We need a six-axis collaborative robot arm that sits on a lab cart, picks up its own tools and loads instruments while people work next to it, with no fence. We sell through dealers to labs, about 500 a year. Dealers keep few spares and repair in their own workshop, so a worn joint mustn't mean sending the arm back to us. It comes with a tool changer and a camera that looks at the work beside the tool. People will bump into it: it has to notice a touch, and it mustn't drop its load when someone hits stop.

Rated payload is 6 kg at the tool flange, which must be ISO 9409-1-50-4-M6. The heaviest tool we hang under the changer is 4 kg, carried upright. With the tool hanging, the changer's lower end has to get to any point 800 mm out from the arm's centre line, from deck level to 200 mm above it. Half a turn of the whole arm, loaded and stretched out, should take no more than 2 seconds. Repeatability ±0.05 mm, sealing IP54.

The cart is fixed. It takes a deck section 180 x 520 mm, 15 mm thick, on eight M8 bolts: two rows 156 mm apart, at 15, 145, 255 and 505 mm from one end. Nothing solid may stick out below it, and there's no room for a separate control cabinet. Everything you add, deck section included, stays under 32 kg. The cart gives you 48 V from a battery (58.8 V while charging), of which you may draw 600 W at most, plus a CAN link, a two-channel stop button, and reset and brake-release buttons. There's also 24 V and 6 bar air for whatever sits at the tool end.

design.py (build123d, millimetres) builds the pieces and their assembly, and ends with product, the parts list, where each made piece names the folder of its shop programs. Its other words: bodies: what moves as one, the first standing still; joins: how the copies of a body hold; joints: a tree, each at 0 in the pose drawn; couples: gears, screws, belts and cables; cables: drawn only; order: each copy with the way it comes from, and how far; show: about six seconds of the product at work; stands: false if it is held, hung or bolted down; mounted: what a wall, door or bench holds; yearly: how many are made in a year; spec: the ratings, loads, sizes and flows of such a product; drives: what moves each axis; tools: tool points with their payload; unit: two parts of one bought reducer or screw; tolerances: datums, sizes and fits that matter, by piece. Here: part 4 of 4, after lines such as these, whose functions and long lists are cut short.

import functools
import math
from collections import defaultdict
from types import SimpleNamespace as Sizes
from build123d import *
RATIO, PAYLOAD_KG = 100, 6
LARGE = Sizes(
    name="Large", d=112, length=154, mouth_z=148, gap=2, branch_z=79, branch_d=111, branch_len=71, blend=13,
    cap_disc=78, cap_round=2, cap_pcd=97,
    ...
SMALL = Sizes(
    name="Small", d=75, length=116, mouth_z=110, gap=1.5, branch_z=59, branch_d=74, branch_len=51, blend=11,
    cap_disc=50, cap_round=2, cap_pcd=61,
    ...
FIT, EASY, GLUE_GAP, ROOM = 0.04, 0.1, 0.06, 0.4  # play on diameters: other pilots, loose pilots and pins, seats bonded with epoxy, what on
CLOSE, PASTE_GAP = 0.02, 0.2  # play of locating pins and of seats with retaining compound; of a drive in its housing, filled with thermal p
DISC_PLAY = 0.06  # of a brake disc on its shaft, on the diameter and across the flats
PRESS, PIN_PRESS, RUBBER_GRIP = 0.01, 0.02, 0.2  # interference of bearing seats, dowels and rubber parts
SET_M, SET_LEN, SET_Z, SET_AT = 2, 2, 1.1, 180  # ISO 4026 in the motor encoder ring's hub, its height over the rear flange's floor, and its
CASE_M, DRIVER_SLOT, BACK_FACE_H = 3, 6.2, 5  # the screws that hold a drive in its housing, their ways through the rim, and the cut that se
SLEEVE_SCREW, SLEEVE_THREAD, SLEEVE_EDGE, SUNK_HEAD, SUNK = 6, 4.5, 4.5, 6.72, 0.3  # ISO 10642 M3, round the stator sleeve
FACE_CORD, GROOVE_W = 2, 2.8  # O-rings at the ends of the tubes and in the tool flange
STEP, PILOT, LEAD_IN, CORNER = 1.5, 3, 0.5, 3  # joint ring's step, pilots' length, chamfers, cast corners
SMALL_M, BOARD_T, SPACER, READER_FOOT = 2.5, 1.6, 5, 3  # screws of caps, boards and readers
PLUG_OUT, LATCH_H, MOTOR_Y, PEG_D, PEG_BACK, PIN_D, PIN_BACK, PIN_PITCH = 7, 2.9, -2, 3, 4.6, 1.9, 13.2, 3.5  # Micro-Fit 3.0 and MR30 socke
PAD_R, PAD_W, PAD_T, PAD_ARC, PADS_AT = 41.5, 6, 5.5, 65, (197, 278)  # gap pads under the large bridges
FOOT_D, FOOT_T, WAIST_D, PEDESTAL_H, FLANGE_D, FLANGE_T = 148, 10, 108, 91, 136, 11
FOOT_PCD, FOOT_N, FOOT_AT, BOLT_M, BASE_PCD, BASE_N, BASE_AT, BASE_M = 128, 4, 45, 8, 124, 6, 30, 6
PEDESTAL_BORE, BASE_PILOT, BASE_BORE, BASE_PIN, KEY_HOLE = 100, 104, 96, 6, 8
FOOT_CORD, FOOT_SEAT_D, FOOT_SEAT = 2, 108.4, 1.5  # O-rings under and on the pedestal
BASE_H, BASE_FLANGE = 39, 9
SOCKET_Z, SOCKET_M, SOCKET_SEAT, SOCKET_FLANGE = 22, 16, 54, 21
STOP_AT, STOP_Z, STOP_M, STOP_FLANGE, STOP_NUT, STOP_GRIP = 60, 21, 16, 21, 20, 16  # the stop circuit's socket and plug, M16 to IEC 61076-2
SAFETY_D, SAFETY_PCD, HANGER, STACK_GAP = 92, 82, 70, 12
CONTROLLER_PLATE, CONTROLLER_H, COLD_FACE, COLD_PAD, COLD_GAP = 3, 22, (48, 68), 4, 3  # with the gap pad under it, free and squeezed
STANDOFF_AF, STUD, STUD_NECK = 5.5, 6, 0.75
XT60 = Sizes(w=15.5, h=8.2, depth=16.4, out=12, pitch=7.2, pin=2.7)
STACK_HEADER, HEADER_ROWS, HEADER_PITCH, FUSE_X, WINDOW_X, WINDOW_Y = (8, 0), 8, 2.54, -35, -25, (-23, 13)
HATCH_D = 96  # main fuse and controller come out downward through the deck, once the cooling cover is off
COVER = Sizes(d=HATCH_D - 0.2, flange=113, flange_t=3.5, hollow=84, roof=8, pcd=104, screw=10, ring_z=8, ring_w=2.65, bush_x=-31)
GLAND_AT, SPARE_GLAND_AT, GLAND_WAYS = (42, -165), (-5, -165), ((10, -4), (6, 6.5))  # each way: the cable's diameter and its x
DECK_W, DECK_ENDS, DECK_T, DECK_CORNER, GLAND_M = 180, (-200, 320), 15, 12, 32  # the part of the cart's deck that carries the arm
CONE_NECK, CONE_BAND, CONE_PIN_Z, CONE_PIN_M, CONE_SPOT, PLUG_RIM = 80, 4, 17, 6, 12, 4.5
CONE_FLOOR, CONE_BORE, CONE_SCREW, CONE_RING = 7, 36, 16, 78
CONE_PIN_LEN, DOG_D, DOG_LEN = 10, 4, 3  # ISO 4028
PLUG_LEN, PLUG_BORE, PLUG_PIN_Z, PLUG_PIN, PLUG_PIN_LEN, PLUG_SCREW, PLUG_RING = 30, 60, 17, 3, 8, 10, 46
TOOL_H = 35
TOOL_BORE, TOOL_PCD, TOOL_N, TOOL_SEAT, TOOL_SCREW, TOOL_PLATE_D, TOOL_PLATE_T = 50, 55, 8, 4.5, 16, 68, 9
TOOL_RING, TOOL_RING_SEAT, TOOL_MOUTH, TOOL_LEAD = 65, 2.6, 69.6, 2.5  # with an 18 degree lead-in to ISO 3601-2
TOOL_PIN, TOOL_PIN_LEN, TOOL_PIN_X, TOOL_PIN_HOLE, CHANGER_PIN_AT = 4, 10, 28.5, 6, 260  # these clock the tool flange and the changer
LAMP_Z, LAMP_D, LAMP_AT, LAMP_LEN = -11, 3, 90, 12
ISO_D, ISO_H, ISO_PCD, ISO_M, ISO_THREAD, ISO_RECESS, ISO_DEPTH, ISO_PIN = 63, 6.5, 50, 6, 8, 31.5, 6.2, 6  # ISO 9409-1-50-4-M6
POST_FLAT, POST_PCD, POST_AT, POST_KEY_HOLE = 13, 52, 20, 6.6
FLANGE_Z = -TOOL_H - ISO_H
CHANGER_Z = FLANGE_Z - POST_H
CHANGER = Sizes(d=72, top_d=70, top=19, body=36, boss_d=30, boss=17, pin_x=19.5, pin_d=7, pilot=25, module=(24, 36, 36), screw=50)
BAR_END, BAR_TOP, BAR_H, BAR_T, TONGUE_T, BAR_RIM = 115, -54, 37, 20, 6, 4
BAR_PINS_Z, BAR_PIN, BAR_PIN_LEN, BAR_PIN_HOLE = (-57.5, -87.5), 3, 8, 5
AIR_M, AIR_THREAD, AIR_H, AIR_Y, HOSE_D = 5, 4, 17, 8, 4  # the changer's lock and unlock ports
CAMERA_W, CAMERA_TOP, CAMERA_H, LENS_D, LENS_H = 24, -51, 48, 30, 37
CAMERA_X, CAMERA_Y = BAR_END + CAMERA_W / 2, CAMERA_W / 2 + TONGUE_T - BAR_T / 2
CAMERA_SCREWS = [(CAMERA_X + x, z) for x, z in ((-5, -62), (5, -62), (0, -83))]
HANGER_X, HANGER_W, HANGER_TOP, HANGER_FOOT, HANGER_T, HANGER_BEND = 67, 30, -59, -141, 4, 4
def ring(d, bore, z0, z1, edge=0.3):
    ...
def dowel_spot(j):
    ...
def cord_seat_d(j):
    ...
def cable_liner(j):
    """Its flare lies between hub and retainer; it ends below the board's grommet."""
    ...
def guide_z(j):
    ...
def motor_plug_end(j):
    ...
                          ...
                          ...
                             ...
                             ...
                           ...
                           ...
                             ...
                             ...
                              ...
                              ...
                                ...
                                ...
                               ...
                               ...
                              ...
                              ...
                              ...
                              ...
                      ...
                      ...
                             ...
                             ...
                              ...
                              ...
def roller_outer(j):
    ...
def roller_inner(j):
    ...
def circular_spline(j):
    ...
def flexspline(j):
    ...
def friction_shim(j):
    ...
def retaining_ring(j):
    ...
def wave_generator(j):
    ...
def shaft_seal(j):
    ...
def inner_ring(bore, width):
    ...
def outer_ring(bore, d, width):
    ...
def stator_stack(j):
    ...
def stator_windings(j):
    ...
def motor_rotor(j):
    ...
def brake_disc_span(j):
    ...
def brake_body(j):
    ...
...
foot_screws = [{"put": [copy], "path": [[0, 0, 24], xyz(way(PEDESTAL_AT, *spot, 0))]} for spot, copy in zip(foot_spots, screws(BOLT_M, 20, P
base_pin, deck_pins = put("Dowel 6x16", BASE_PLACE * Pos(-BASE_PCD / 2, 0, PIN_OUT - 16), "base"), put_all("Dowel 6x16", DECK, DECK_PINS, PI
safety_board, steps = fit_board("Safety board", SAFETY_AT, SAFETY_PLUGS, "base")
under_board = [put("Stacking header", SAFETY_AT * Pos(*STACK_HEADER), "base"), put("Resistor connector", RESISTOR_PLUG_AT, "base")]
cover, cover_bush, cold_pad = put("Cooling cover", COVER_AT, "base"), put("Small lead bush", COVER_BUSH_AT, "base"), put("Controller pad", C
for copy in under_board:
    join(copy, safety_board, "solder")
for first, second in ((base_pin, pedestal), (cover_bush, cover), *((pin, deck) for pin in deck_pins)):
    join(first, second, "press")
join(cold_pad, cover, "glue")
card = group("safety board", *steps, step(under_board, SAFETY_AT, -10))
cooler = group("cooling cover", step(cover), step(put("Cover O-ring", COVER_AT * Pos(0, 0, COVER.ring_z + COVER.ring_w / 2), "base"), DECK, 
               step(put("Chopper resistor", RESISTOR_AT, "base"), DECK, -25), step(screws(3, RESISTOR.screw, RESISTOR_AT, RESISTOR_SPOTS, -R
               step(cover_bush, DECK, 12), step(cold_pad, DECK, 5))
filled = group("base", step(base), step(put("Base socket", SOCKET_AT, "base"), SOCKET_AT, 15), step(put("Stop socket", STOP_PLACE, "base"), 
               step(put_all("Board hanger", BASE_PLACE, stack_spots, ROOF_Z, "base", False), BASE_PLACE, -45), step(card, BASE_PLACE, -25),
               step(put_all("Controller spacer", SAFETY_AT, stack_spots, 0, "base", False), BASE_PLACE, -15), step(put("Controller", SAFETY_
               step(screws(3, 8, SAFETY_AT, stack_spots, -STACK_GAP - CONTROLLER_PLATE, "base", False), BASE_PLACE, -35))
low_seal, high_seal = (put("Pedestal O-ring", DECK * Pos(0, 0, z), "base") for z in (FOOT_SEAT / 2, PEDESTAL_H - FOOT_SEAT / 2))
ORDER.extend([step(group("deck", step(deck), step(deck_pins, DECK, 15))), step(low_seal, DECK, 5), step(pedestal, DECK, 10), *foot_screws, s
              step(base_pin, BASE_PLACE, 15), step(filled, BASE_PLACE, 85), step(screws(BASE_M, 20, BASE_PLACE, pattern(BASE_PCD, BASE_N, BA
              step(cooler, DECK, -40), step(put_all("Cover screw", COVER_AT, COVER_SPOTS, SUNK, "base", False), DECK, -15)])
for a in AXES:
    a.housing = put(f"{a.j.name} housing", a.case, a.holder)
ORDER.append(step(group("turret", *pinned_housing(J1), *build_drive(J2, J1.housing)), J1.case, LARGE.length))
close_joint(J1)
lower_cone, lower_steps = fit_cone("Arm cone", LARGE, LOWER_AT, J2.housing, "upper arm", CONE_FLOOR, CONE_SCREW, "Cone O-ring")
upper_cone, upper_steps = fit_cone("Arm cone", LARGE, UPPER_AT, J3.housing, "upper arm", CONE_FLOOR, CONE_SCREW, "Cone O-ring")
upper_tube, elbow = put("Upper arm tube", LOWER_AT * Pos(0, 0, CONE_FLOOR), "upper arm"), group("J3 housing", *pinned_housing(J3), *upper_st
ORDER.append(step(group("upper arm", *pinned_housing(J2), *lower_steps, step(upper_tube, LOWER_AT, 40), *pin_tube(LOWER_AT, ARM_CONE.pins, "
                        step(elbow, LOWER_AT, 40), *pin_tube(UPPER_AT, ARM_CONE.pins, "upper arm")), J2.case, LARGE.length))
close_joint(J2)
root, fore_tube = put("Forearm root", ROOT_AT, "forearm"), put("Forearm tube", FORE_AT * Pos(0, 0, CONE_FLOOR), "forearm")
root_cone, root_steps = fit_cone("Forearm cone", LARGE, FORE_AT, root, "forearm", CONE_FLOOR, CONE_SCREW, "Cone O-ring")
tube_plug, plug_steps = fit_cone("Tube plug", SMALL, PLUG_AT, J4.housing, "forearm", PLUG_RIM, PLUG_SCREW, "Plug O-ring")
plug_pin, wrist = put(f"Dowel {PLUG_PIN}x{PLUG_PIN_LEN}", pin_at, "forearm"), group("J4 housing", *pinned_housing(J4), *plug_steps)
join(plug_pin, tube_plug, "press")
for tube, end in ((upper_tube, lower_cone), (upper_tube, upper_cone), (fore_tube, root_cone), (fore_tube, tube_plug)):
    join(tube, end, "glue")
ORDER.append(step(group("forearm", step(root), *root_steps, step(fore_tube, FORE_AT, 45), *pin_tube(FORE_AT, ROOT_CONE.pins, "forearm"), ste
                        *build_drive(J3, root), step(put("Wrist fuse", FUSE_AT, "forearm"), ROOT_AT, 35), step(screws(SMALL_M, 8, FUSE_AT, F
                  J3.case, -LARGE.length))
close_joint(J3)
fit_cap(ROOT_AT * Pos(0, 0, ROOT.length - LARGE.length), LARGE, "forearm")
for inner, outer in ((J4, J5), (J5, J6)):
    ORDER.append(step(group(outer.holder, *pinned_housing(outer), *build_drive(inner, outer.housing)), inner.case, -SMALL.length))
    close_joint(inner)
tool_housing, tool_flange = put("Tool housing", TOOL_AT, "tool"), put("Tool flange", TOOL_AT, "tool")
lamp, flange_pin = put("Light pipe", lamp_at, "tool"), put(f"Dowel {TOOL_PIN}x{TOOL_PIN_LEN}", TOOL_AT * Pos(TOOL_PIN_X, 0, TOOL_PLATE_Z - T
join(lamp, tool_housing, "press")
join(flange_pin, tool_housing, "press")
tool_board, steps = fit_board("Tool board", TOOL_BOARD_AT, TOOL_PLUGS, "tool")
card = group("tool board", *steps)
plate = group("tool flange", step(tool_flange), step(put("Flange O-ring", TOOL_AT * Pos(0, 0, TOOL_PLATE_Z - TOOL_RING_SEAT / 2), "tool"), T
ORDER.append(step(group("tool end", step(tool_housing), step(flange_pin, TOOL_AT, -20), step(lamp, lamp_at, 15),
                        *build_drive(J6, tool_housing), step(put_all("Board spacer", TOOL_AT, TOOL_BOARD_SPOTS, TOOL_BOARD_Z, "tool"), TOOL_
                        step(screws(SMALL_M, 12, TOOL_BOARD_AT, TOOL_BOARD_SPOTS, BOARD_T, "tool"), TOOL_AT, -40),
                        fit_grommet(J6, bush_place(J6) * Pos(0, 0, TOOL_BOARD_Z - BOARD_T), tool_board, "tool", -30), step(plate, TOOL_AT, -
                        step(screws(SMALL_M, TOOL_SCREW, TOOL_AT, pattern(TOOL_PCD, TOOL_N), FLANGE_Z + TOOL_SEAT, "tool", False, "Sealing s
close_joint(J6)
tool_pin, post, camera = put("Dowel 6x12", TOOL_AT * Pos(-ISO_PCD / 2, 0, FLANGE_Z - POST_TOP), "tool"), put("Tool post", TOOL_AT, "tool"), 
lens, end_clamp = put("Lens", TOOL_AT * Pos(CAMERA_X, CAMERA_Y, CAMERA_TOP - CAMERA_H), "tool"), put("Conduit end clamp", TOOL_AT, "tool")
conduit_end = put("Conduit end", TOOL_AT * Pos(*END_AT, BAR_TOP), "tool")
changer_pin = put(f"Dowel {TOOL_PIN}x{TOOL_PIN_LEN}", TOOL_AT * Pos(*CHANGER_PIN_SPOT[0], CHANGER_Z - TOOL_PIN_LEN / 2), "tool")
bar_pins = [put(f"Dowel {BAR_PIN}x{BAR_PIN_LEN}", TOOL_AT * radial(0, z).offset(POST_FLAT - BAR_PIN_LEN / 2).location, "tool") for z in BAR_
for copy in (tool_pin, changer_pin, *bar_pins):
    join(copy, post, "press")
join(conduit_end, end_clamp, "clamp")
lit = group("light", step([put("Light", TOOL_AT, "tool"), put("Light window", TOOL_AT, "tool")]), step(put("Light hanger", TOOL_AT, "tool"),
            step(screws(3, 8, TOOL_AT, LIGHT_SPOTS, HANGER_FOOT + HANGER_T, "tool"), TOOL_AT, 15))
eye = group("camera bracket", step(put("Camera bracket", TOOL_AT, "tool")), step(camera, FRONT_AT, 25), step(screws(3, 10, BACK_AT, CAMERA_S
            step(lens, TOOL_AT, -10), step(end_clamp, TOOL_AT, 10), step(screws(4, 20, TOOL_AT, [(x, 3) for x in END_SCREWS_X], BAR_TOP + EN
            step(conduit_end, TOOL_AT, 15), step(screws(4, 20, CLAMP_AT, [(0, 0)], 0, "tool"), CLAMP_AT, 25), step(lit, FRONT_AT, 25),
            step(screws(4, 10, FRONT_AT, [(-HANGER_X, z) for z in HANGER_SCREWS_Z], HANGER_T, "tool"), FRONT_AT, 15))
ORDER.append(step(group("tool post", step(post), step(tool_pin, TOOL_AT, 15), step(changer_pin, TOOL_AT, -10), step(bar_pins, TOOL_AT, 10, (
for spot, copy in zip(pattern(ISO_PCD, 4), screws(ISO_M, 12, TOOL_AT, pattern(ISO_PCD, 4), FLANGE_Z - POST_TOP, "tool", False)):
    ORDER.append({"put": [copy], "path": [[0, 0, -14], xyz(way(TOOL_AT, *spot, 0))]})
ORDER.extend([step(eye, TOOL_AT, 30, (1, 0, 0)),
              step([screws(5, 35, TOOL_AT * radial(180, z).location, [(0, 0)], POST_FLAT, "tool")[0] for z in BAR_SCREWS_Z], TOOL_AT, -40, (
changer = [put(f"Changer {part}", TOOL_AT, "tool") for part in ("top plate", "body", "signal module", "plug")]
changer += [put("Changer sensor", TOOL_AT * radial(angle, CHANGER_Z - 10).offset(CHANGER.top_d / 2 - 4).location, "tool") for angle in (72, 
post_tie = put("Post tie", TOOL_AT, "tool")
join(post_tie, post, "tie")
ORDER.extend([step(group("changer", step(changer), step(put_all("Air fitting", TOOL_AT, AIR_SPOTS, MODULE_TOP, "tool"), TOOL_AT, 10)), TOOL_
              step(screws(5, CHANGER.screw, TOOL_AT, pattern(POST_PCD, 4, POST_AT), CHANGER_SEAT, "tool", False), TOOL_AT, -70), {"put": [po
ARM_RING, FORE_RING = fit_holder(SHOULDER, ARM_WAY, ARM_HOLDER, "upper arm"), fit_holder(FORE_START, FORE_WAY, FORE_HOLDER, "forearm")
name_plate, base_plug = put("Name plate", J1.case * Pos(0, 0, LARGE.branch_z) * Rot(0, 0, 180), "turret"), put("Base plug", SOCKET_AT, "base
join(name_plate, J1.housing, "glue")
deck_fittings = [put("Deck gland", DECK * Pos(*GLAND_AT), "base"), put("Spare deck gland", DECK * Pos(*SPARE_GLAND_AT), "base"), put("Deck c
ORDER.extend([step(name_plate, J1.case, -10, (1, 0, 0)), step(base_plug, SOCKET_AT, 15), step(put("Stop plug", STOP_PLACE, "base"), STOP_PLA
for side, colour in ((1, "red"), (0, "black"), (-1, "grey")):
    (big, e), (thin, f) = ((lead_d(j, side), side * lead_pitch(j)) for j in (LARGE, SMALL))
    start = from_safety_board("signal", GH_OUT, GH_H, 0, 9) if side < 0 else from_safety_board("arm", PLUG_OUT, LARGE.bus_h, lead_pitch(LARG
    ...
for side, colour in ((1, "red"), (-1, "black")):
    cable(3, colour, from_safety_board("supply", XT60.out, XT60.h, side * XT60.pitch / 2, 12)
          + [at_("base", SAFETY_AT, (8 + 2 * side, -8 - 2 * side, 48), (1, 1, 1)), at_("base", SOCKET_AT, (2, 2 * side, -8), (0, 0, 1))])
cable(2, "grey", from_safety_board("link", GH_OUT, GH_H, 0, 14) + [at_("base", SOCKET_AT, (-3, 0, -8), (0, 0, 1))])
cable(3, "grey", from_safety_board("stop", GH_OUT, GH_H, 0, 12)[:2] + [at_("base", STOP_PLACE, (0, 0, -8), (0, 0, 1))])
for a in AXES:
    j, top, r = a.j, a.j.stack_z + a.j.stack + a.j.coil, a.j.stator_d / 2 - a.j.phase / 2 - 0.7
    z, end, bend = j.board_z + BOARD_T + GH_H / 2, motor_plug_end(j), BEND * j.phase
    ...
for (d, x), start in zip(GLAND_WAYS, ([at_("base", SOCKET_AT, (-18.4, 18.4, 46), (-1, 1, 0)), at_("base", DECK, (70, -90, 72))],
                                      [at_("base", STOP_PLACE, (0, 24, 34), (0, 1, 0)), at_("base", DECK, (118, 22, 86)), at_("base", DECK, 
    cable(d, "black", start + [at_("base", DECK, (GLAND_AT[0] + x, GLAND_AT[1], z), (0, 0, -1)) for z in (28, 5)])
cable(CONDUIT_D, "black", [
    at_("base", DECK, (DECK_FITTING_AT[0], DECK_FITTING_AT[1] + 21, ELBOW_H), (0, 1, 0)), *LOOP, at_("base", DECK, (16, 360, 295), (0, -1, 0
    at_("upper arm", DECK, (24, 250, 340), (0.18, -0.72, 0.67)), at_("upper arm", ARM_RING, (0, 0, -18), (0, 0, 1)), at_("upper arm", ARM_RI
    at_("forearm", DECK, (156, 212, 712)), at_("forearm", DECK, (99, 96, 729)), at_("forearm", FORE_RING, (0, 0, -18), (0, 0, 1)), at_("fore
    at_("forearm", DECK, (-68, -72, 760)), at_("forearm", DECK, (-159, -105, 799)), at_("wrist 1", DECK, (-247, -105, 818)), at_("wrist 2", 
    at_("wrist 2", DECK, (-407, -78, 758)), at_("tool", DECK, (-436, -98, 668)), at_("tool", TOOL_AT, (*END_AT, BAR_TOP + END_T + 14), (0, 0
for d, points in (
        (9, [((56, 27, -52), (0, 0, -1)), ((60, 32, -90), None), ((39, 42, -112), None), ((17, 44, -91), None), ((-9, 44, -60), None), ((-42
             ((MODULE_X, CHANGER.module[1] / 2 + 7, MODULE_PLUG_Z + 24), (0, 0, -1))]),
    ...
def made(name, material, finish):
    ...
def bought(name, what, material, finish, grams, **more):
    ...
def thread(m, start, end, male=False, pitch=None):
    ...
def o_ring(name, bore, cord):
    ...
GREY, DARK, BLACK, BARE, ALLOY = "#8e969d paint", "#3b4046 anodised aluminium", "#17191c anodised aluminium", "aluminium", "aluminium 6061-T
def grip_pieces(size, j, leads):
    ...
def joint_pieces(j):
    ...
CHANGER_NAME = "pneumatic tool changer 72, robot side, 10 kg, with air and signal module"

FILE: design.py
PIECES = {name: entry for piece in [
    *joint_pieces(LARGE), *joint_pieces(SMALL), *grip_pieces("Elbow", LARGE, SMALL),
    made("Deck plate", ALLOY, "#e4e7ea paint"), made("Cooling cover", ALLOY, BARE), made("Pedestal", ALLOY, BLACK), made("Base", ALLOY, DARK), made("Safety board", "FR4", "green"), made("Name plate", "aluminium 5052-H32", BLACK),
    made("Forearm root", "aluminium A356", GREY), made("Arm cone", ALLOY, DARK), made("Forearm cone", ALLOY, DARK), made("Tube plug", ALLOY, DARK),
    made("Upper arm tube", "aluminium 6063-T6", GREY), made("Forearm tube", "aluminium 6063-T6", GREY),
    made("Tool housing", ALLOY, BLACK), made("Tool flange", "aluminium 7075-T6", BARE), made("Tool board", "FR4", "green"), made("Tool post", ALLOY, BARE),
    made("Camera bracket", ALLOY, BARE), made("Light hanger", "mild steel S235", "#17191c paint"), made("Conduit end clamp", ALLOY, BLACK),
    made("Band strap", ALLOY, BLACK), made("Band saddle", ALLOY, BLACK), made("Holder riser", ALLOY, DARK), made("Holder base", ALLOY, "#70767c anodised aluminium"), made("Holder cap", ALLOY, "#70767c anodised aluminium"),
    o_ring("Pedestal O-ring", BASE_PILOT, FOOT_CORD), o_ring("Cone O-ring", CONE_RING, FACE_CORD), o_ring("Plug O-ring", PLUG_RING, FACE_CORD), o_ring("Flange O-ring", TOOL_RING, FACE_CORD),
    o_ring("Cover O-ring", round(COVER_RING), FACE_CORD),
    bought("Controller pad", f"thermal gap pad {COLD_FACE[0]} x {COLD_FACE[1]}, very soft, adhesive on one side, {COLD_PAD} thick, 5 W/m K", "silicone", "grey rubber", 40),
    bought("Chopper resistor", "aluminium-housed braking resistor 8R2, 50 W, 500 W for a second, potted, with leads and a 100 C thermostat", "aluminium", BARE, 35),
    bought("Resistor connector", "upright latched 3 mm socket with keyed plug, 2 x 2, 8.5 A", "PA6", "black plastic", 2),
    bought("Dog point screw", f"set screw with dog point, ISO 4028 M{CONE_PIN_M} x {CONE_PIN_LEN}", "steel", "blackened steel", 1.3, threads=[thread(CONE_PIN_M, (0, 0, 0), (0, 0, DOG_LEN - CONE_PIN_LEN), True)]),
    bought("Controller", "embedded motion controller, conduction cooled, 18 to 75 V, 10 W, two CAN ports, eight 48 V inputs, two relay contacts", "aluminium", "black", 160),
    bought("Stacking header", f"stacking header 2 x {HEADER_ROWS}, {HEADER_PITCH} mm, 3 A", "PBT", "black plastic", 1),
    *[bought(f"{use} connector", f"latched 1.25 mm socket with keyed plug, {poles} poles, 1 A", "PA6", "white plastic", 0.4) for use, poles in (("Link", 2), ("Bus signal", 4), ("Brake", 5), ("Signal", 6))],
    bought("Supply connector", "XT60 board socket with keyed plug, 30 A", "PA6", "yellow plastic", 8), bought("Wrist fuse", "mini blade fuse 7.5 A, 80 V, in a holder with a screw tab", "PA6", "black plastic", 7),
    bought("Gap pad", f"thermal gap pad strip, adhesive on one side, {PAD_W} wide, {PAD_T} thick, 5 W/m K", "silicone", "grey rubber", 5), bought("Post tie", "cable tie, nylon, 80 N", "PA6", "black plastic", 0.5),
    bought("Stop socket", "circular connector M16, 6 poles, 125 V, 5 A, sealed", "brass", "nickel", 22, threads=[thread(STOP_M, (0, 0, 0), (0, 0, -8), True, 1.5)]),
    bought("Stop plug", "circular connector M16, 6 poles, 125 V, 5 A, sealed", "TPU", "black plastic", 30),
    bought("Spare deck gland", "cable gland M32, blanked", "PA6", "black plastic", 30, threads=[thread(GLAND_M, (0, 0, 0), (0, 0, -12), True, 1.5)]),
    bought("Air fitting", "push-in fitting M5, 4 mm tube, 10 bar", "brass", "nickel", 5, threads=[thread(AIR_M, (0, 0, 0), (0, 0, -AIR_THREAD), True)]),
    {name: {"bought": f"ISO10642 M{CASE_M}x{length}", "finish": "blackened steel"} for name, length in (("Countersunk screw", SLEEVE_SCREW), ("Cover screw", COVER.screw))},
    {"Set screw": {"bought": f"ISO4026 M{SET_M}x{SET_LEN}", "finish": "blackened steel"}},
    bought("Base socket", "circular connector M16, 2 x 20 A and 6 signals", "brass", "nickel", 22, threads=[thread(SOCKET_M, (0, 0, 0), (0, 0, -8), True, 1.5)]),
    bought("Base plug", "circular connector M16, 2 x 20 A and 6 signals", "zinc", "nickel", 60),
    bought("Light pipe", "press-in light pipe 3 x 12", "PC", "clear", 0.1), bought("Deck gland", "cable gland M32, two ways", "PA6", "black plastic", 30, threads=[thread(GLAND_M, (0, 0, 0), (0, 0, -12), True, 1.5)]),
    bought("Deck conduit fitting", "swivel elbow conduit fitting M32, size 29", "PA6", "black plastic", 65, threads=[thread(GLAND_M, (0, 0, 0), (0, 0, -12), True, 1.5)]),
    bought("Conduit sleeve", "swivel sleeve for corrugated conduit, size 29", "PA6", "#70767c plastic", 32), bought("Conduit end", "end sleeve for corrugated conduit, size 29", "PA6", "black plastic", 7),
    bought("Board spacer", "aluminium spacer 2.7 x 4.5 x 5", "aluminium", BARE, 0.15),
    *[bought(name, f"male-female hexagon standoff M3 x {length} + {STUD}, 5.5 across flats, brass", "brass", "brass", round(0.22 * length, 1),
             threads=[thread(3, (0, 0, -STUD_NECK), (0, 0, -STUD), True), thread(3, (0, 0, length), (0, 0, length - STUD))]) for name, length in (("Board hanger", HANGER), ("Controller spacer", STACK_GAP))],
    bought("Changer top plate", CHANGER_NAME, "aluminium", BLACK, 150), bought("Changer body", CHANGER_NAME, "aluminium and hardened steel", BARE, 380),
    bought("Changer signal module", CHANGER_NAME, "acetal (POM)", "black plastic", 45, threads=[thread(AIR_M, (*p, MODULE_TOP), (*p, MODULE_TOP - AIR_THREAD - 2)) for p in AIR_SPOTS]),
    bought("Changer plug", CHANGER_NAME, "zinc", "nickel", 20), bought("Changer sensor", CHANGER_NAME, "brass", "nickel", 1),
    bought("Camera", "industrial camera, 12 to 24 V, 3 W", "aluminium", "black", 55,
           threads=[thread(3, (x, TONGUE_T - BAR_T / 2, z), (x, TONGUE_T - BAR_T / 2 + 5, z)) for x, z in CAMERA_SCREWS]
           + [thread(20, (CAMERA_X, CAMERA_Y, CAMERA_TOP - CAMERA_H), (CAMERA_X, CAMERA_Y, CAMERA_TOP - CAMERA_H + 4), pitch=0.5)]),
    bought("Lens", "machine vision lens 16 mm", "aluminium and glass", "black", 60, threads=[thread(20, (0, 0, 0), (0, 0, 4), True, 0.5)]),
    bought("Light", "LED inspection light 24 V 3 W", "aluminium", BARE, 20, threads=[thread(3, (*p, HANGER_FOOT), (*p, HANGER_FOOT - 6)) for p in LIGHT_SPOTS]),
    bought("Light window", "LED inspection light 24 V 3 W", "acrylic", "white plastic", 5),
    {name: {"bought": f"ISO4762 {name[6:]}", "finish": "zinc steel" if "M8" in name else "blackened steel"} for name in PLACES if name.startswith("Screw")},
    {name: {"bought": f"ISO2338 {name[6:]}"} for name in PLACES if name.startswith("Dowel")}] for name, entry in piece.items()}


def on_round(d, z):
    return [0, d / 2, z]


def fit(d, z, size, position=None):
    return {"at": on_round(d, z), "size": size, **({"position": position} if position else {})}


def level(d, z, band=0.03):
    return {"at": on_round(d, z), "place": band}


def pin_hole(d, x, y, z, position=0.05):
    return {"at": [x, y, z], "d": d, "position": position}


def slot_sides(d, x, z):
    return [{"at": [x, side * (d + CLOSE) / 2, z], "place": 0.02} for side in (1, -1)]


def drawing(datums, *features):
    return {"general": "ISO 2768-mK", "datums": [on_round(*at) for at in datums], "features": list(features)}


def joint_tolerances(j):
    """The reader's gap hangs on the front flange, the stator sleeve, the rear flange and the shaft, not on the housing: 0.5 +- 0.2 at worst."""
    nose, stator, disc_z = j.nose_d + PRESS, j.stack_z + j.stack / 2, sum(brake_disc_span(j)) / 2
    pilot = {"at": [j.branch_len - 2, j.link_bore / 2, j.branch_z], "size": "H7", "position": 0.05}
    return {f"{j.name} {piece}": sizes for piece, sizes in {
        "housing": drawing([(j.pcd, j.web_z), (j.roller_d, j.hub_z + 5)], fit(j.roller_d, j.hub_z + 5, "H8"), fit(j.sleeve_d + PASTE_GAP, j.rim_z + 3, "H9", 0.05), pilot,
                           pin_hole(j.dowel - PIN_PRESS, j.branch_len - 2, 0, j.branch_z + j.link_pcd / 2), fit(cord_seat_d(j), j.mouth_z - j.cord_seat / 2, "H9")),
        "cap": drawing([], fit(j.mouth_d, j.mouth_z - j.cord_seat / 2, [-j.spigot_band, j.spigot_band])),
        "output hub": drawing([(j.hub_d - 3, j.hub_z), (j.hub_boss, j.hub_z + 5)], fit(j.hub_boss, j.hub_z + 5, "js6"), fit(j.cup_bore, j.hub_top - 1.5, "H6", 0.02),
                              fit(j.link_bore - FIT, -PILOT / 2, "h7"), level(j.cup_bore + 1.2, j.hub_top), pin_hole(j.dowel + EASY, *dowel_spot(j)[0], j.hub_z / 2)),
        "retainer": drawing([(j.cup_bore + 1, j.cup_top), (j.cup_bore, j.hub_top)], fit(j.cup_bore, j.hub_top, "js6"), fit(j.tube_d + GLUE_GAP, j.cup_top, "H8", 0.02)),
        "cable tube": drawing([], fit(j.tube_d + PRESS, guide_z(j), "h5")),
        "gear sleeve": drawing([(j.register + 2, j.roller_top), (j.register, j.roller_top - 1)], fit(j.register, j.roller_top - 1, "js6"), fit(j.spline_d, j.spline_z + 3, "H6", 0.02),
                               fit(j.sleeve_d, j.web_seat, "h8"), level(j.spline_pcd, j.spline_z), level(j.sleeve_d - 3, j.seam_z), fit(j.shoulder_d, j.spline_z - 3, "H9")),
        "front flange": drawing([(j.spline_pcd, j.spline_top), (j.spline_d, j.spline_top + 2)], fit(j.spline_d, j.spline_top + 2, "js6"),
                                fit(j.front_d + CLOSE, j.front_z + 3, [-0.016, 0], 0.015), level(j.front_d - 2, j.front_z)),
        "stator sleeve": drawing([(j.sleeve_d - 3, j.seam_z), (j.spline_d, j.seam_z + 1.5)], fit(j.spline_d, j.seam_z + 1.5, "H7"), fit(j.stator_d, stator, "H7", 0.03),
                                 fit(j.sleeve_d, stator, "h8"), level(j.sleeve_d - 3, j.seat_z)),
        "rear flange": drawing([(j.sleeve_d - 3, j.seat_z), (j.stator_d, j.dish_floor)], fit(j.stator_d, j.dish_floor, "js6"), fit(j.rear_d, j.rear_z + 3, "H7", 0.02),
                               fit(j.rear_boss - FIT, j.dish_z - 1.5, "h8"), level(j.rear_d, j.dish_floor)),
        "motor shaft": drawing([(j.nose_d + 1.5, j.front_z + j.front_w), (nose, j.front_z + 3)], fit(nose, j.front_z + 3, "h5"), fit(nose, j.spline_top - 1, "h5", 0.01),
                               fit(j.tail_d + PRESS, j.rear_z + 3, "h5", 0.01), fit(j.tail_d - CLOSE, j.tail_top - 2, "js6", 0.01), fit(j.guide_d + CLOSE, guide_z(j) + 2, "JS7", 0.02),
                               fit(j.rotor_bore - GLUE_GAP, j.stack_z + j.stack, "h8"), level(j.tail_d - 1.6, j.tail_top), fit(j.flats_d - DISC_PLAY, j.brake_z - 1, "h8", 0.05),
                               *[level(side * (j.flats - DISC_PLAY), disc_z, 0.01) for side in (1, -1)])}.items()}


def copies(name, shape):
    return [shape.moved(place) for place in PLACES[name]]


if __name__ == "__main__":
    assembly = Compound(children=[
        *copies("Large housing", make_large_housing()),  # Large housing
        *copies("Large cap", make_large_cap()),  # Large cap
        *copies("Large joint ring", make_large_joint_ring()),  # Large joint ring
        *copies("Large output hub", make_large_output_hub()),  # Large output hub
        *copies("Large gear sleeve", make_large_gear_sleeve()),  # Large gear sleeve
        *copies("Large stator sleeve", make_large_stator_sleeve()),  # Large stator sleeve
        *copies("Large front flange", make_large_front_flange()),  # Large front flange
        *copies("Large rear flange", make_large_rear_flange()),  # Large rear flange
        *copies("Large motor shaft", make_large_motor_shaft()),  # Large motor shaft
        *copies("Large retainer", make_large_retainer()),  # Large retainer
        *copies("Large cable tube", make_large_cable_tube()),  # Large cable tube
        *copies("Large drive board", make_large_drive_board()),  # Large drive board
        *copies("Large crossed roller bearing outer ring", roller_outer(LARGE)),  # Large crossed roller bearing outer ring
        *copies("Large crossed roller bearing inner ring", roller_inner(LARGE)),  # Large crossed roller bearing inner ring
        *copies("Large circular spline", circular_spline(LARGE)),  # Large circular spline
        *copies("Large flexspline", flexspline(LARGE)),  # Large flexspline
        *copies("Large wave generator", wave_generator(LARGE)),  # Large wave generator
        *copies("Large motor stator", stator_stack(LARGE)),  # Large motor stator
        *copies("Large motor windings", stator_windings(LARGE)),  # Large motor windings
        *copies("Large motor rotor", motor_rotor(LARGE)),  # Large motor rotor
        *copies("Large brake body", brake_body(LARGE)),  # Large brake body
        *copies("Large brake disc", brake_disc(LARGE)),  # Large brake disc
        *copies("Large encoder reader", encoder_reader(LARGE)),  # Large encoder reader
        *copies("Large motor encoder ring", motor_encoder_ring(LARGE)),  # Large motor encoder ring
        *copies("Large output encoder ring", output_encoder_ring(LARGE)),  # Large output encoder ring
        *copies("Large front bearing inner ring", inner_ring(LARGE.nose_d, LARGE.front_w)),  # Large front bearing inner ring
        *copies("Large front bearing outer ring", outer_ring(LARGE.nose_d, LARGE.front_d, LARGE.front_w)),  # Large front bearing outer ring
        *copies("Large rear bearing inner ring", inner_ring(LARGE.tail_d, LARGE.rear_w)),  # Large rear bearing inner ring
        *copies("Large rear bearing outer ring", outer_ring(LARGE.tail_d, LARGE.rear_d, LARGE.rear_w)),  # Large rear bearing outer ring
        *copies("Large shaft seal", shaft_seal(LARGE)),  # Large shaft seal
        *copies("Large tube bearing inner ring", inner_ring(LARGE.tube_d, LARGE.guide_w)),  # Large tube bearing inner ring
        *copies("Large tube bearing outer ring", outer_ring(LARGE.tube_d, LARGE.guide_d, LARGE.guide_w)),  # Large tube bearing outer ring
        *copies("Large lead bush", lead_bush(LARGE, LARGE)),  # Large lead bush
        *copies("Large lead grommet", lead_grommet(LARGE, LARGE)),  # Large lead grommet
        *copies("Elbow lead bush", lead_bush(LARGE, SMALL)),  # Elbow lead bush
        *copies("Elbow lead grommet", lead_grommet(LARGE, SMALL)),  # Elbow lead grommet
        *copies("Large spline O-ring", torus(LARGE.spline_ring, LARGE.gear_cord)),  # Large spline O-ring
        *copies("Large bearing O-ring", torus(LARGE.roller_ring, LARGE.gear_cord)),  # Large bearing O-ring
        *copies("Large retaining ring", retaining_ring(LARGE)),  # Large retaining ring
        *copies("Large friction shim", friction_shim(LARGE)),  # Large friction shim
        *copies("Large cable liner", cable_liner(LARGE)),  # Large cable liner
        *copies("Large wave spring", ring(LARGE.rear_d - 0.4, LARGE.rear_d - 5, 0, LARGE.spring, 0.1)),  # Large wave spring
        *copies("Large cap O-ring", torus(LARGE.mouth_d, LARGE.cord)),  # Large cap O-ring
        *copies("Sealing screw M2.5x20", screw(2.5, 20)),  # Sealing screw M2.5x20
        *copies("Large bus connector", connector(LARGE.bus_w, 10, LARGE.bus_h, PLUG_OUT, LATCH_H)),  # Large bus connector
        *copies("Large motor connector", connector(LARGE.motor_w, 10, 5, motor_plug_end(LARGE) - LARGE.motor_x)),  # Large motor connector
        *copies("Small housing", make_small_housing()),  # Small housing
        *copies("Small cap", make_small_cap()),  # Small cap
        *copies("Small joint ring", make_small_joint_ring()),  # Small joint ring
        *copies("Small output hub", make_small_output_hub()),  # Small output hub
        *copies("Small gear sleeve", make_small_gear_sleeve()),  # Small gear sleeve
        *copies("Small stator sleeve", make_small_stator_sleeve()),  # Small stator sleeve
        *copies("Small front flange", make_small_front_flange()),  # Small front flange
        *copies("Small rear flange", make_small_rear_flange()),  # Small rear flange
        *copies("Small motor shaft", make_small_motor_shaft()),  # Small motor shaft
        *copies("Small retainer", make_small_retainer()),  # Small retainer
        *copies("Small cable tube", make_small_cable_tube()),  # Small cable tube
        *copies("Small drive board", make_small_drive_board()),  # Small drive board
        *copies("Small crossed roller bearing outer ring", roller_outer(SMALL)),  # Small crossed roller bearing outer ring
        *copies("Small crossed roller bearing inner ring", roller_inner(SMALL)),  # Small crossed roller bearing inner ring
        *copies("Small circular spline", circular_spline(SMALL)),  # Small circular spline
        *copies("Small flexspline", flexspline(SMALL)),  # Small flexspline
        *copies("Small wave generator", wave_generator(SMALL)),  # Small wave generator
        *copies("Small motor stator", stator_stack(SMALL)),  # Small motor stator
        *copies("Small motor windings", stator_windings(SMALL)),  # Small motor windings
        *copies("Small motor rotor", motor_rotor(SMALL)),  # Small motor rotor
        *copies("Small brake body", brake_body(SMALL)),  # Small brake body
        *copies("Small brake disc", brake_disc(SMALL)),  # Small brake disc
        *copies("Small encoder reader", encoder_reader(SMALL)),  # Small encoder reader
        *copies("Small motor encoder ring", motor_encoder_ring(SMALL)),  # Small motor encoder ring
        *copies("Small output encoder ring", output_encoder_ring(SMALL)),  # Small output encoder ring
        *copies("Small front bearing inner ring", inner_ring(SMALL.nose_d, SMALL.front_w)),  # Small front bearing inner ring
        *copies("Small front bearing outer ring", outer_ring(SMALL.nose_d, SMALL.front_d, SMALL.front_w)),  # Small front bearing outer ring
        *copies("Small rear bearing inner ring", inner_ring(SMALL.tail_d, SMALL.rear_w)),  # Small rear bearing inner ring
        *copies("Small rear bearing outer ring", outer_ring(SMALL.tail_d, SMALL.rear_d, SMALL.rear_w)),  # Small rear bearing outer ring
        *copies("Small shaft seal", shaft_seal(SMALL)),  # Small shaft seal
        *copies("Small tube bearing inner ring", inner_ring(SMALL.tube_d, SMALL.guide_w)),  # Small tube bearing inner ring
        *copies("Small tube bearing outer ring", outer_ring(SMALL.tube_d, SMALL.guide_d, SMALL.guide_w)),  # Small tube bearing outer ring
        *copies("Small lead bush", lead_bush(SMALL, SMALL)),  # Small lead bush
        *copies("Small lead grommet", lead_grommet(SMALL, SMALL)),  # Small lead grommet
        *copies("Small spline O-ring", torus(SMALL.spline_ring, SMALL.gear_cord)),  # Small spline O-ring
        *copies("Small bearing O-ring", torus(SMALL.roller_ring, SMALL.gear_cord)),  # Small bearing O-ring
        *copies("Small retaining ring", retaining_ring(SMALL)),  # Small retaining ring
        *copies("Small friction shim", friction_shim(SMALL)),  # Small friction shim
        *copies("Small cable liner", cable_liner(SMALL)),  # Small cable liner
        *copies("Small wave spring", ring(SMALL.rear_d - 0.4, SMALL.rear_d - 5, 0, SMALL.spring, 0.1)),  # Small wave spring
        *copies("Small cap O-ring", torus(SMALL.mouth_d, SMALL.cord)),  # Small cap O-ring
        *copies("Sealing screw M2.5x16", screw(2.5, 16)),  # Sealing screw M2.5x16
        *copies("Small bus connector", connector(SMALL.bus_w, 10, SMALL.bus_h, PLUG_OUT, LATCH_H)),  # Small bus connector

        *copies("Small motor connector", connector(SMALL.motor_w, 10, SMALL.bus_h, PLUG_OUT, LATCH_H)),  # Small motor connector
        *copies("Deck plate", make_deck_plate()),  # Deck plate
        *copies("Pedestal", make_pedestal()),  # Pedestal
        *copies("Base", make_base()),  # Base
        *copies("Safety board", make_safety_board()),  # Safety board
        *copies("Name plate", make_name_plate()),  # Name plate
        *copies("Forearm root", make_forearm_root()),  # Forearm root
        *copies("Arm cone", make_arm_cone()),  # Arm cone
        *copies("Forearm cone", make_forearm_cone()),  # Forearm cone
        *copies("Tube plug", make_tube_plug()),  # Tube plug
        *copies("Upper arm tube", make_upper_arm_tube()),  # Upper arm tube
        *copies("Forearm tube", make_forearm_tube()),  # Forearm tube
        *copies("Tool housing", make_tool_housing()),  # Tool housing
        *copies("Tool flange", make_tool_flange()),  # Tool flange
        *copies("Tool board", make_tool_board()),  # Tool board
        *copies("Tool post", make_tool_post()),  # Tool post
        *copies("Camera bracket", make_camera_bracket()),  # Camera bracket
        *copies("Light hanger", make_light_hanger()),  # Light hanger
        *copies("Conduit end clamp", make_conduit_end_clamp()),  # Conduit end clamp
        *copies("Band strap", make_band_strap()),  # Band strap
        *copies("Band saddle", make_band_saddle()),  # Band saddle
        *copies("Holder riser", make_holder_riser()),  # Holder riser
        *copies("Holder base", make_holder_base()),  # Holder base
        *copies("Holder cap", make_holder_cap()),  # Holder cap
        *copies("Pedestal O-ring", torus(BASE_PILOT, FOOT_CORD)),  # Pedestal O-ring
        *copies("Cone O-ring", torus(CONE_RING, FACE_CORD)),  # Cone O-ring
        *copies("Plug O-ring", torus(PLUG_RING, FACE_CORD)),  # Plug O-ring
        *copies("Flange O-ring", torus(TOOL_RING, FACE_CORD)),  # Flange O-ring
        *copies("Cooling cover", make_cooling_cover()),  # Cooling cover
        *copies("Cover O-ring", torus(COVER_RING, FACE_CORD)),  # Cover O-ring
        *copies("Controller pad", make_controller_pad()),  # Controller pad
        *copies("Chopper resistor", make_chopper_resistor()),  # Chopper resistor
        *copies("Resistor connector", make_resistor_connector()),  # Resistor connector
        *copies("Dog point screw", make_dog_point_screw()),  # Dog point screw
        *copies("Controller", make_controller()),  # Controller
        *copies("Stacking header", make_stacking_header()),  # Stacking header
        *copies("Link connector", signal_connector(2)),  # Link connector
        *copies("Bus signal connector", signal_connector(4)),  # Bus signal connector
        *copies("Brake connector", signal_connector(5)),  # Brake connector
        *copies("Signal connector", signal_connector(6)),  # Signal connector
        *copies("Supply connector", connector(XT60.w, XT60.depth, XT60.h, XT60.out, 0)),  # Supply connector
        *copies("Wrist fuse", make_wrist_fuse()),  # Wrist fuse
        *copies("Gap pad", make_gap_pad()),  # Gap pad
        *copies("Stop socket", panel_socket(STOP_M, STOP_FLANGE, 8, 14)),  # Stop socket
        *copies("Stop plug", make_stop_plug()),  # Stop plug
        *copies("Base socket", panel_socket(SOCKET_M, SOCKET_FLANGE, 8, 14)),  # Base socket
        *copies("Base plug", make_base_plug()),  # Base plug
        *copies("Light pipe", dowel(LAMP_D + 3 * PIN_PRESS, LAMP_LEN)),  # Light pipe
        *copies("Deck gland", gland(GLAND_WAYS)),  # Deck gland
        *copies("Spare deck gland", gland(())),  # Spare deck gland
        *copies("Deck conduit fitting", make_deck_conduit_fitting()),  # Deck conduit fitting
        *copies("Conduit sleeve", make_conduit_sleeve()),  # Conduit sleeve
        *copies("Conduit end", make_conduit_end()),  # Conduit end
        *copies("Board spacer", ring(4.5, 2.7, 0, SPACER, 0.1)),  # Board spacer
        *copies("Board hanger", standoff(HANGER)),  # Board hanger
        *copies("Controller spacer", standoff(STACK_GAP)),  # Controller spacer
        *copies("Changer top plate", make_changer_top()),  # Changer top plate
        *copies("Changer body", make_changer_body()),  # Changer body
        *copies("Changer signal module", make_changer_module()),  # Changer signal module
        *copies("Changer plug", make_module_plug()),  # Changer plug
        *copies("Changer sensor", ring(7, 3, 0, 5)),  # Changer sensor
        *copies("Air fitting", make_air_fitting()),  # Air fitting
        *copies("Post tie", make_post_tie()),  # Post tie
        *copies("Camera", make_camera()),  # Camera
        *copies("Lens", make_lens()),  # Lens
        *copies("Light", make_light()),  # Light
        *copies("Light window", make_light_window()),  # Light window
        *copies("Screw M8x20", screw(8, 20)),  # Screw M8x20
        *copies("Countersunk screw", countersunk_screw(SLEEVE_SCREW)),  # Countersunk screw
        *copies("Cover screw", countersunk_screw(COVER.screw)),  # Cover screw
        *copies("Set screw", make_set_screw()),  # Set screw
        *copies("Screw M6x20", screw(6, 20)),  # Screw M6x20
        *copies("Screw M4x25", screw(4, 25)),  # Screw M4x25
        *copies("Screw M3x16", screw(3, 16)),  # Screw M3x16
        *copies("Screw M3x10", screw(3, 10)),  # Screw M3x10
        *copies("Screw M5x20", screw(5, 20)),  # Screw M5x20
        *copies("Screw M4x12", screw(4, 12)),  # Screw M4x12
        *copies("Screw M2.5x12", screw(2.5, 12)),  # Screw M2.5x12
        *copies("Screw M2.5x10", screw(2.5, 10)),  # Screw M2.5x10
        *copies("Screw M5x16", screw(5, 16)),  # Screw M5x16
        *copies("Screw M3x20", screw(3, 20)),  # Screw M3x20
        *copies("Screw M2.5x8", screw(2.5, 8)),  # Screw M2.5x8
        *copies("Screw M3x12", screw(3, 12)),  # Screw M3x12
        *copies("Screw M3x8", screw(3, 8)),  # Screw M3x8
        *copies("Screw M3x6", screw(3, 6)),  # Screw M3x6
        *copies("Screw M4x20", screw(4, 20)),  # Screw M4x20
        *copies("Screw M4x10", screw(4, 10)),  # Screw M4x10
        *copies("Screw M6x12", screw(6, 12)),  # Screw M6x12
        *copies("Screw M5x35", screw(5, 35)),  # Screw M5x35
        *copies("Screw M5x50", screw(5, 50)),  # Screw M5x50
        *copies("Screw M4x30", screw(4, 30)),  # Screw M4x30
        *copies("Screw M5x30", screw(5, 30)),  # Screw M5x30
        *copies("Dowel 6x16", dowel(6, 16)),  # Dowel 6x16
        *copies("Dowel 3x8", dowel(3, 8)),  # Dowel 3x8
        *copies("Dowel 4x10", dowel(4, 10)),  # Dowel 4x10
        *copies("Dowel 6x12", dowel(6, 12)),  # Dowel 6x12
    ])

product = {
    "name": "Six-axis collaborative robot arm, 6 kg",
    "yearly": 500,
    "pieces": PIECES,
    "bodies": BODIES,
    "joins": JOINS,  # glue is epoxy at tubes, stators and magnets, retaining compound at the outer rings of the front and tube bearings, and adhesive film at the name plate and gap pads
    # These are the joints' own ranges, with no hard stops. The controller keeps them, and keeps the links off each other and off the deck, which the upper arm meets at 115 degrees
    # While the conduit is fitted, it also holds J4 and J6 to 120 degrees each way from the pose drawn here
    # J1's encoders read the same at both ends of its range, so the controller keeps J1's angle in memory with the power off
    "joints": [joint for a in AXES for joint in (
        {"name": a.name, "type": "hinge", "on": a.on, "moves": a.moves, "at": xyz(point(a.case, 0, 0, (a.j.hub_z + a.j.roller_top) / 2)), "axis": xyz(a.axis), "range": [-a.reach - a.now, a.reach - a.now]},
        {"name": a.rotor, "type": "hinge", "on": a.holder, "moves": a.rotor, "at": xyz(point(a.case, 0, 0, a.j.front_z + a.j.front_w / 2)), "axis": xyz(a.axis)})],
    "couples": [{"follows": a.rotor, "drive": a.name, "ratio": RATIO if a.holder == a.moves else -RATIO, "between": [a.wave, a.cup], "unit": True} for a in AXES],
    # Rated and peak are the gears' limits for mean torque and for starts and stops; the motors give more.
    "drives": [{"joint": a.name, "by": [a.stator, a.magnets], "rated": a.j.rated, "peak": a.j.peak, "speed": a.j.speed, "brake": True} for a in AXES],
    "tools": [{"on": tool_flange, "at": xyz(point(TOOL_AT, 0, 0, FLANGE_Z)), "payload_kg": PAYLOAD_KG}],
    "cables": CABLES,
    "order": ORDER,  # each link's lead is threaded on its bench and plugged before the grommet and the cap go on, the resistor before its cover, and the conduit is laid before its holders are closed
    "show": [
        {"move": {"J1": -25, "J2": -25, "J3": 5, "J4": 20, "J5": 0, "J6": -90}, "seconds": 1.1},
        {"move": {"J1": -25, "J2": -38, "J3": -22, "J4": 60, "J5": 0, "J6": -90}, "seconds": 0.9},
        {"move": {"J1": -25, "J2": -20, "J3": 0, "J4": 20, "J5": 0, "J6": -90}, "seconds": 0.8},
        {"move": {"J1": 70, "J2": -35, "J3": 25, "J4": 10, "J5": -40, "J6": 90}, "seconds": 1.6},
        {"move": {"J1": 70, "J2": -48, "J3": 15, "J4": 33, "J5": 0, "J6": 90}, "seconds": 0.7},
        {"move": {a.name: 0 for a in AXES}, "seconds": 1.2}],
    "tolerances": {
        **joint_tolerances(LARGE), **joint_tolerances(SMALL),
        "Deck plate": drawing([], fit(HATCH_D, DECK_T - 3, "H9")),
        "Cooling cover": drawing([(COVER.flange - 2, COVER.flange_t)], fit(COVER_RING, COVER.ring_z + 1, "h9"), level(0, COVER_TOP, 0.1)),
        "Pedestal": drawing([(FOOT_PCD, 0), (BASE_PILOT, PEDESTAL_H - PILOT)], fit(BASE_PILOT, PEDESTAL_H - PILOT, "H7"), pin_hole(BASE_PIN - PIN_PRESS, -BASE_PCD / 2, 0, PEDESTAL_H - 3)),
        "Base": drawing([(LARGE.d, 0), (BASE_PILOT - FIT, -PILOT / 2)], fit(BASE_PILOT - FIT, -PILOT / 2, "h7"), fit(LARGE.link_bore, BASE_H - 2, "H7", 0.05),
                        pin_hole(LARGE.dowel - PIN_PRESS, *dowel_spot(LARGE)[0], BASE_H - 2), *slot_sides(BASE_PIN, -BASE_PCD / 2, 3)),
        "Forearm root": drawing([(LARGE.hub_d, 0), (LARGE.link_bore, 2)], fit(LARGE.link_bore, 2, "H7"), pin_hole(LARGE.dowel - PIN_PRESS, *dowel_spot(LARGE)[0], 2),
                                fit(cord_seat_d(LARGE), ROOT_MOUTH - LARGE.cord_seat / 2, "H9")),
        "Tool housing": drawing([(SMALL.hub_d, 0), (SMALL.link_bore, -2)], fit(SMALL.link_bore, -2, "H7"), fit(TOOL_PLATE_D, TOOL_PLATE_Z - 3, "H7", 0.03),
                                pin_hole(SMALL.dowel - PIN_PRESS, *dowel_spot(SMALL)[0], -2), pin_hole(TOOL_PIN - PIN_PRESS, TOOL_PIN_X, 0, TOOL_PLATE_Z + 2)),
        "Tool flange": {"general": "ISO 2768-mK", "datums": [[ISO_D / 2 - 3, 0, FLANGE_Z], [ISO_RECESS / 2, 0, FLANGE_Z + 3]],
                        "features": [{"at": [ISO_RECESS / 2, 0, FLANGE_Z + 3], "size": "H7"}, {"at": [ISO_D / 2, 0, FLANGE_Z + 3], "size": "h8"}, fit(TOOL_PLATE_D - FIT, 3 - TOOL_H, "h7"),
                                     {**pin_hole(ISO_PIN, -ISO_PCD / 2, 0, FLANGE_Z + 3, 0.02), "size": "H7"}, *slot_sides(TOOL_PIN, TOOL_PIN_X, TOOL_PLATE_Z - 3)]},
        "Tool post": drawing([(ISO_PCD, FLANGE_Z), (ISO_RECESS - FIT, FLANGE_Z + 2)], fit(ISO_RECESS - FIT, FLANGE_Z + 2, "h7"), fit(CHANGER.pilot, CHANGER_Z + 2, "H8", 0.02),
                             pin_hole(ISO_PIN - PIN_PRESS, -ISO_PCD / 2, 0, FLANGE_Z - 2, 0.02), pin_hole(TOOL_PIN - PIN_PRESS, *CHANGER_PIN_SPOT[0], CHANGER_Z + 2, 0.02),
                             *[pin_hole(BAR_PIN - PIN_PRESS, POST_FLAT - 2, 0, z) for z in BAR_PINS_Z]),
        "Camera bracket": {"general": "ISO 2768-mK", "datums": [[POST_FLAT, BAR_T / 2 - 2, BAR_TOP - BAR_H / 2], [POST_FLAT + 2, (BAR_PIN + CLOSE) / 2, BAR_PINS_Z[0]]],
                           "features": slot_sides(BAR_PIN, POST_FLAT + 2, BAR_PINS_Z[1])}},
    "stands": False,
    "mounted": [deck],
    "spec": {"grams": 28000, "volts": 48, "watts": 600, "ip": 54,  # the mass is an estimate: 22 kg of arm, 3 kg of pedestal, tooling and holders, 3 kg of deck plate
             "mates": [[tool_flange, "PCD 50"]]},
}
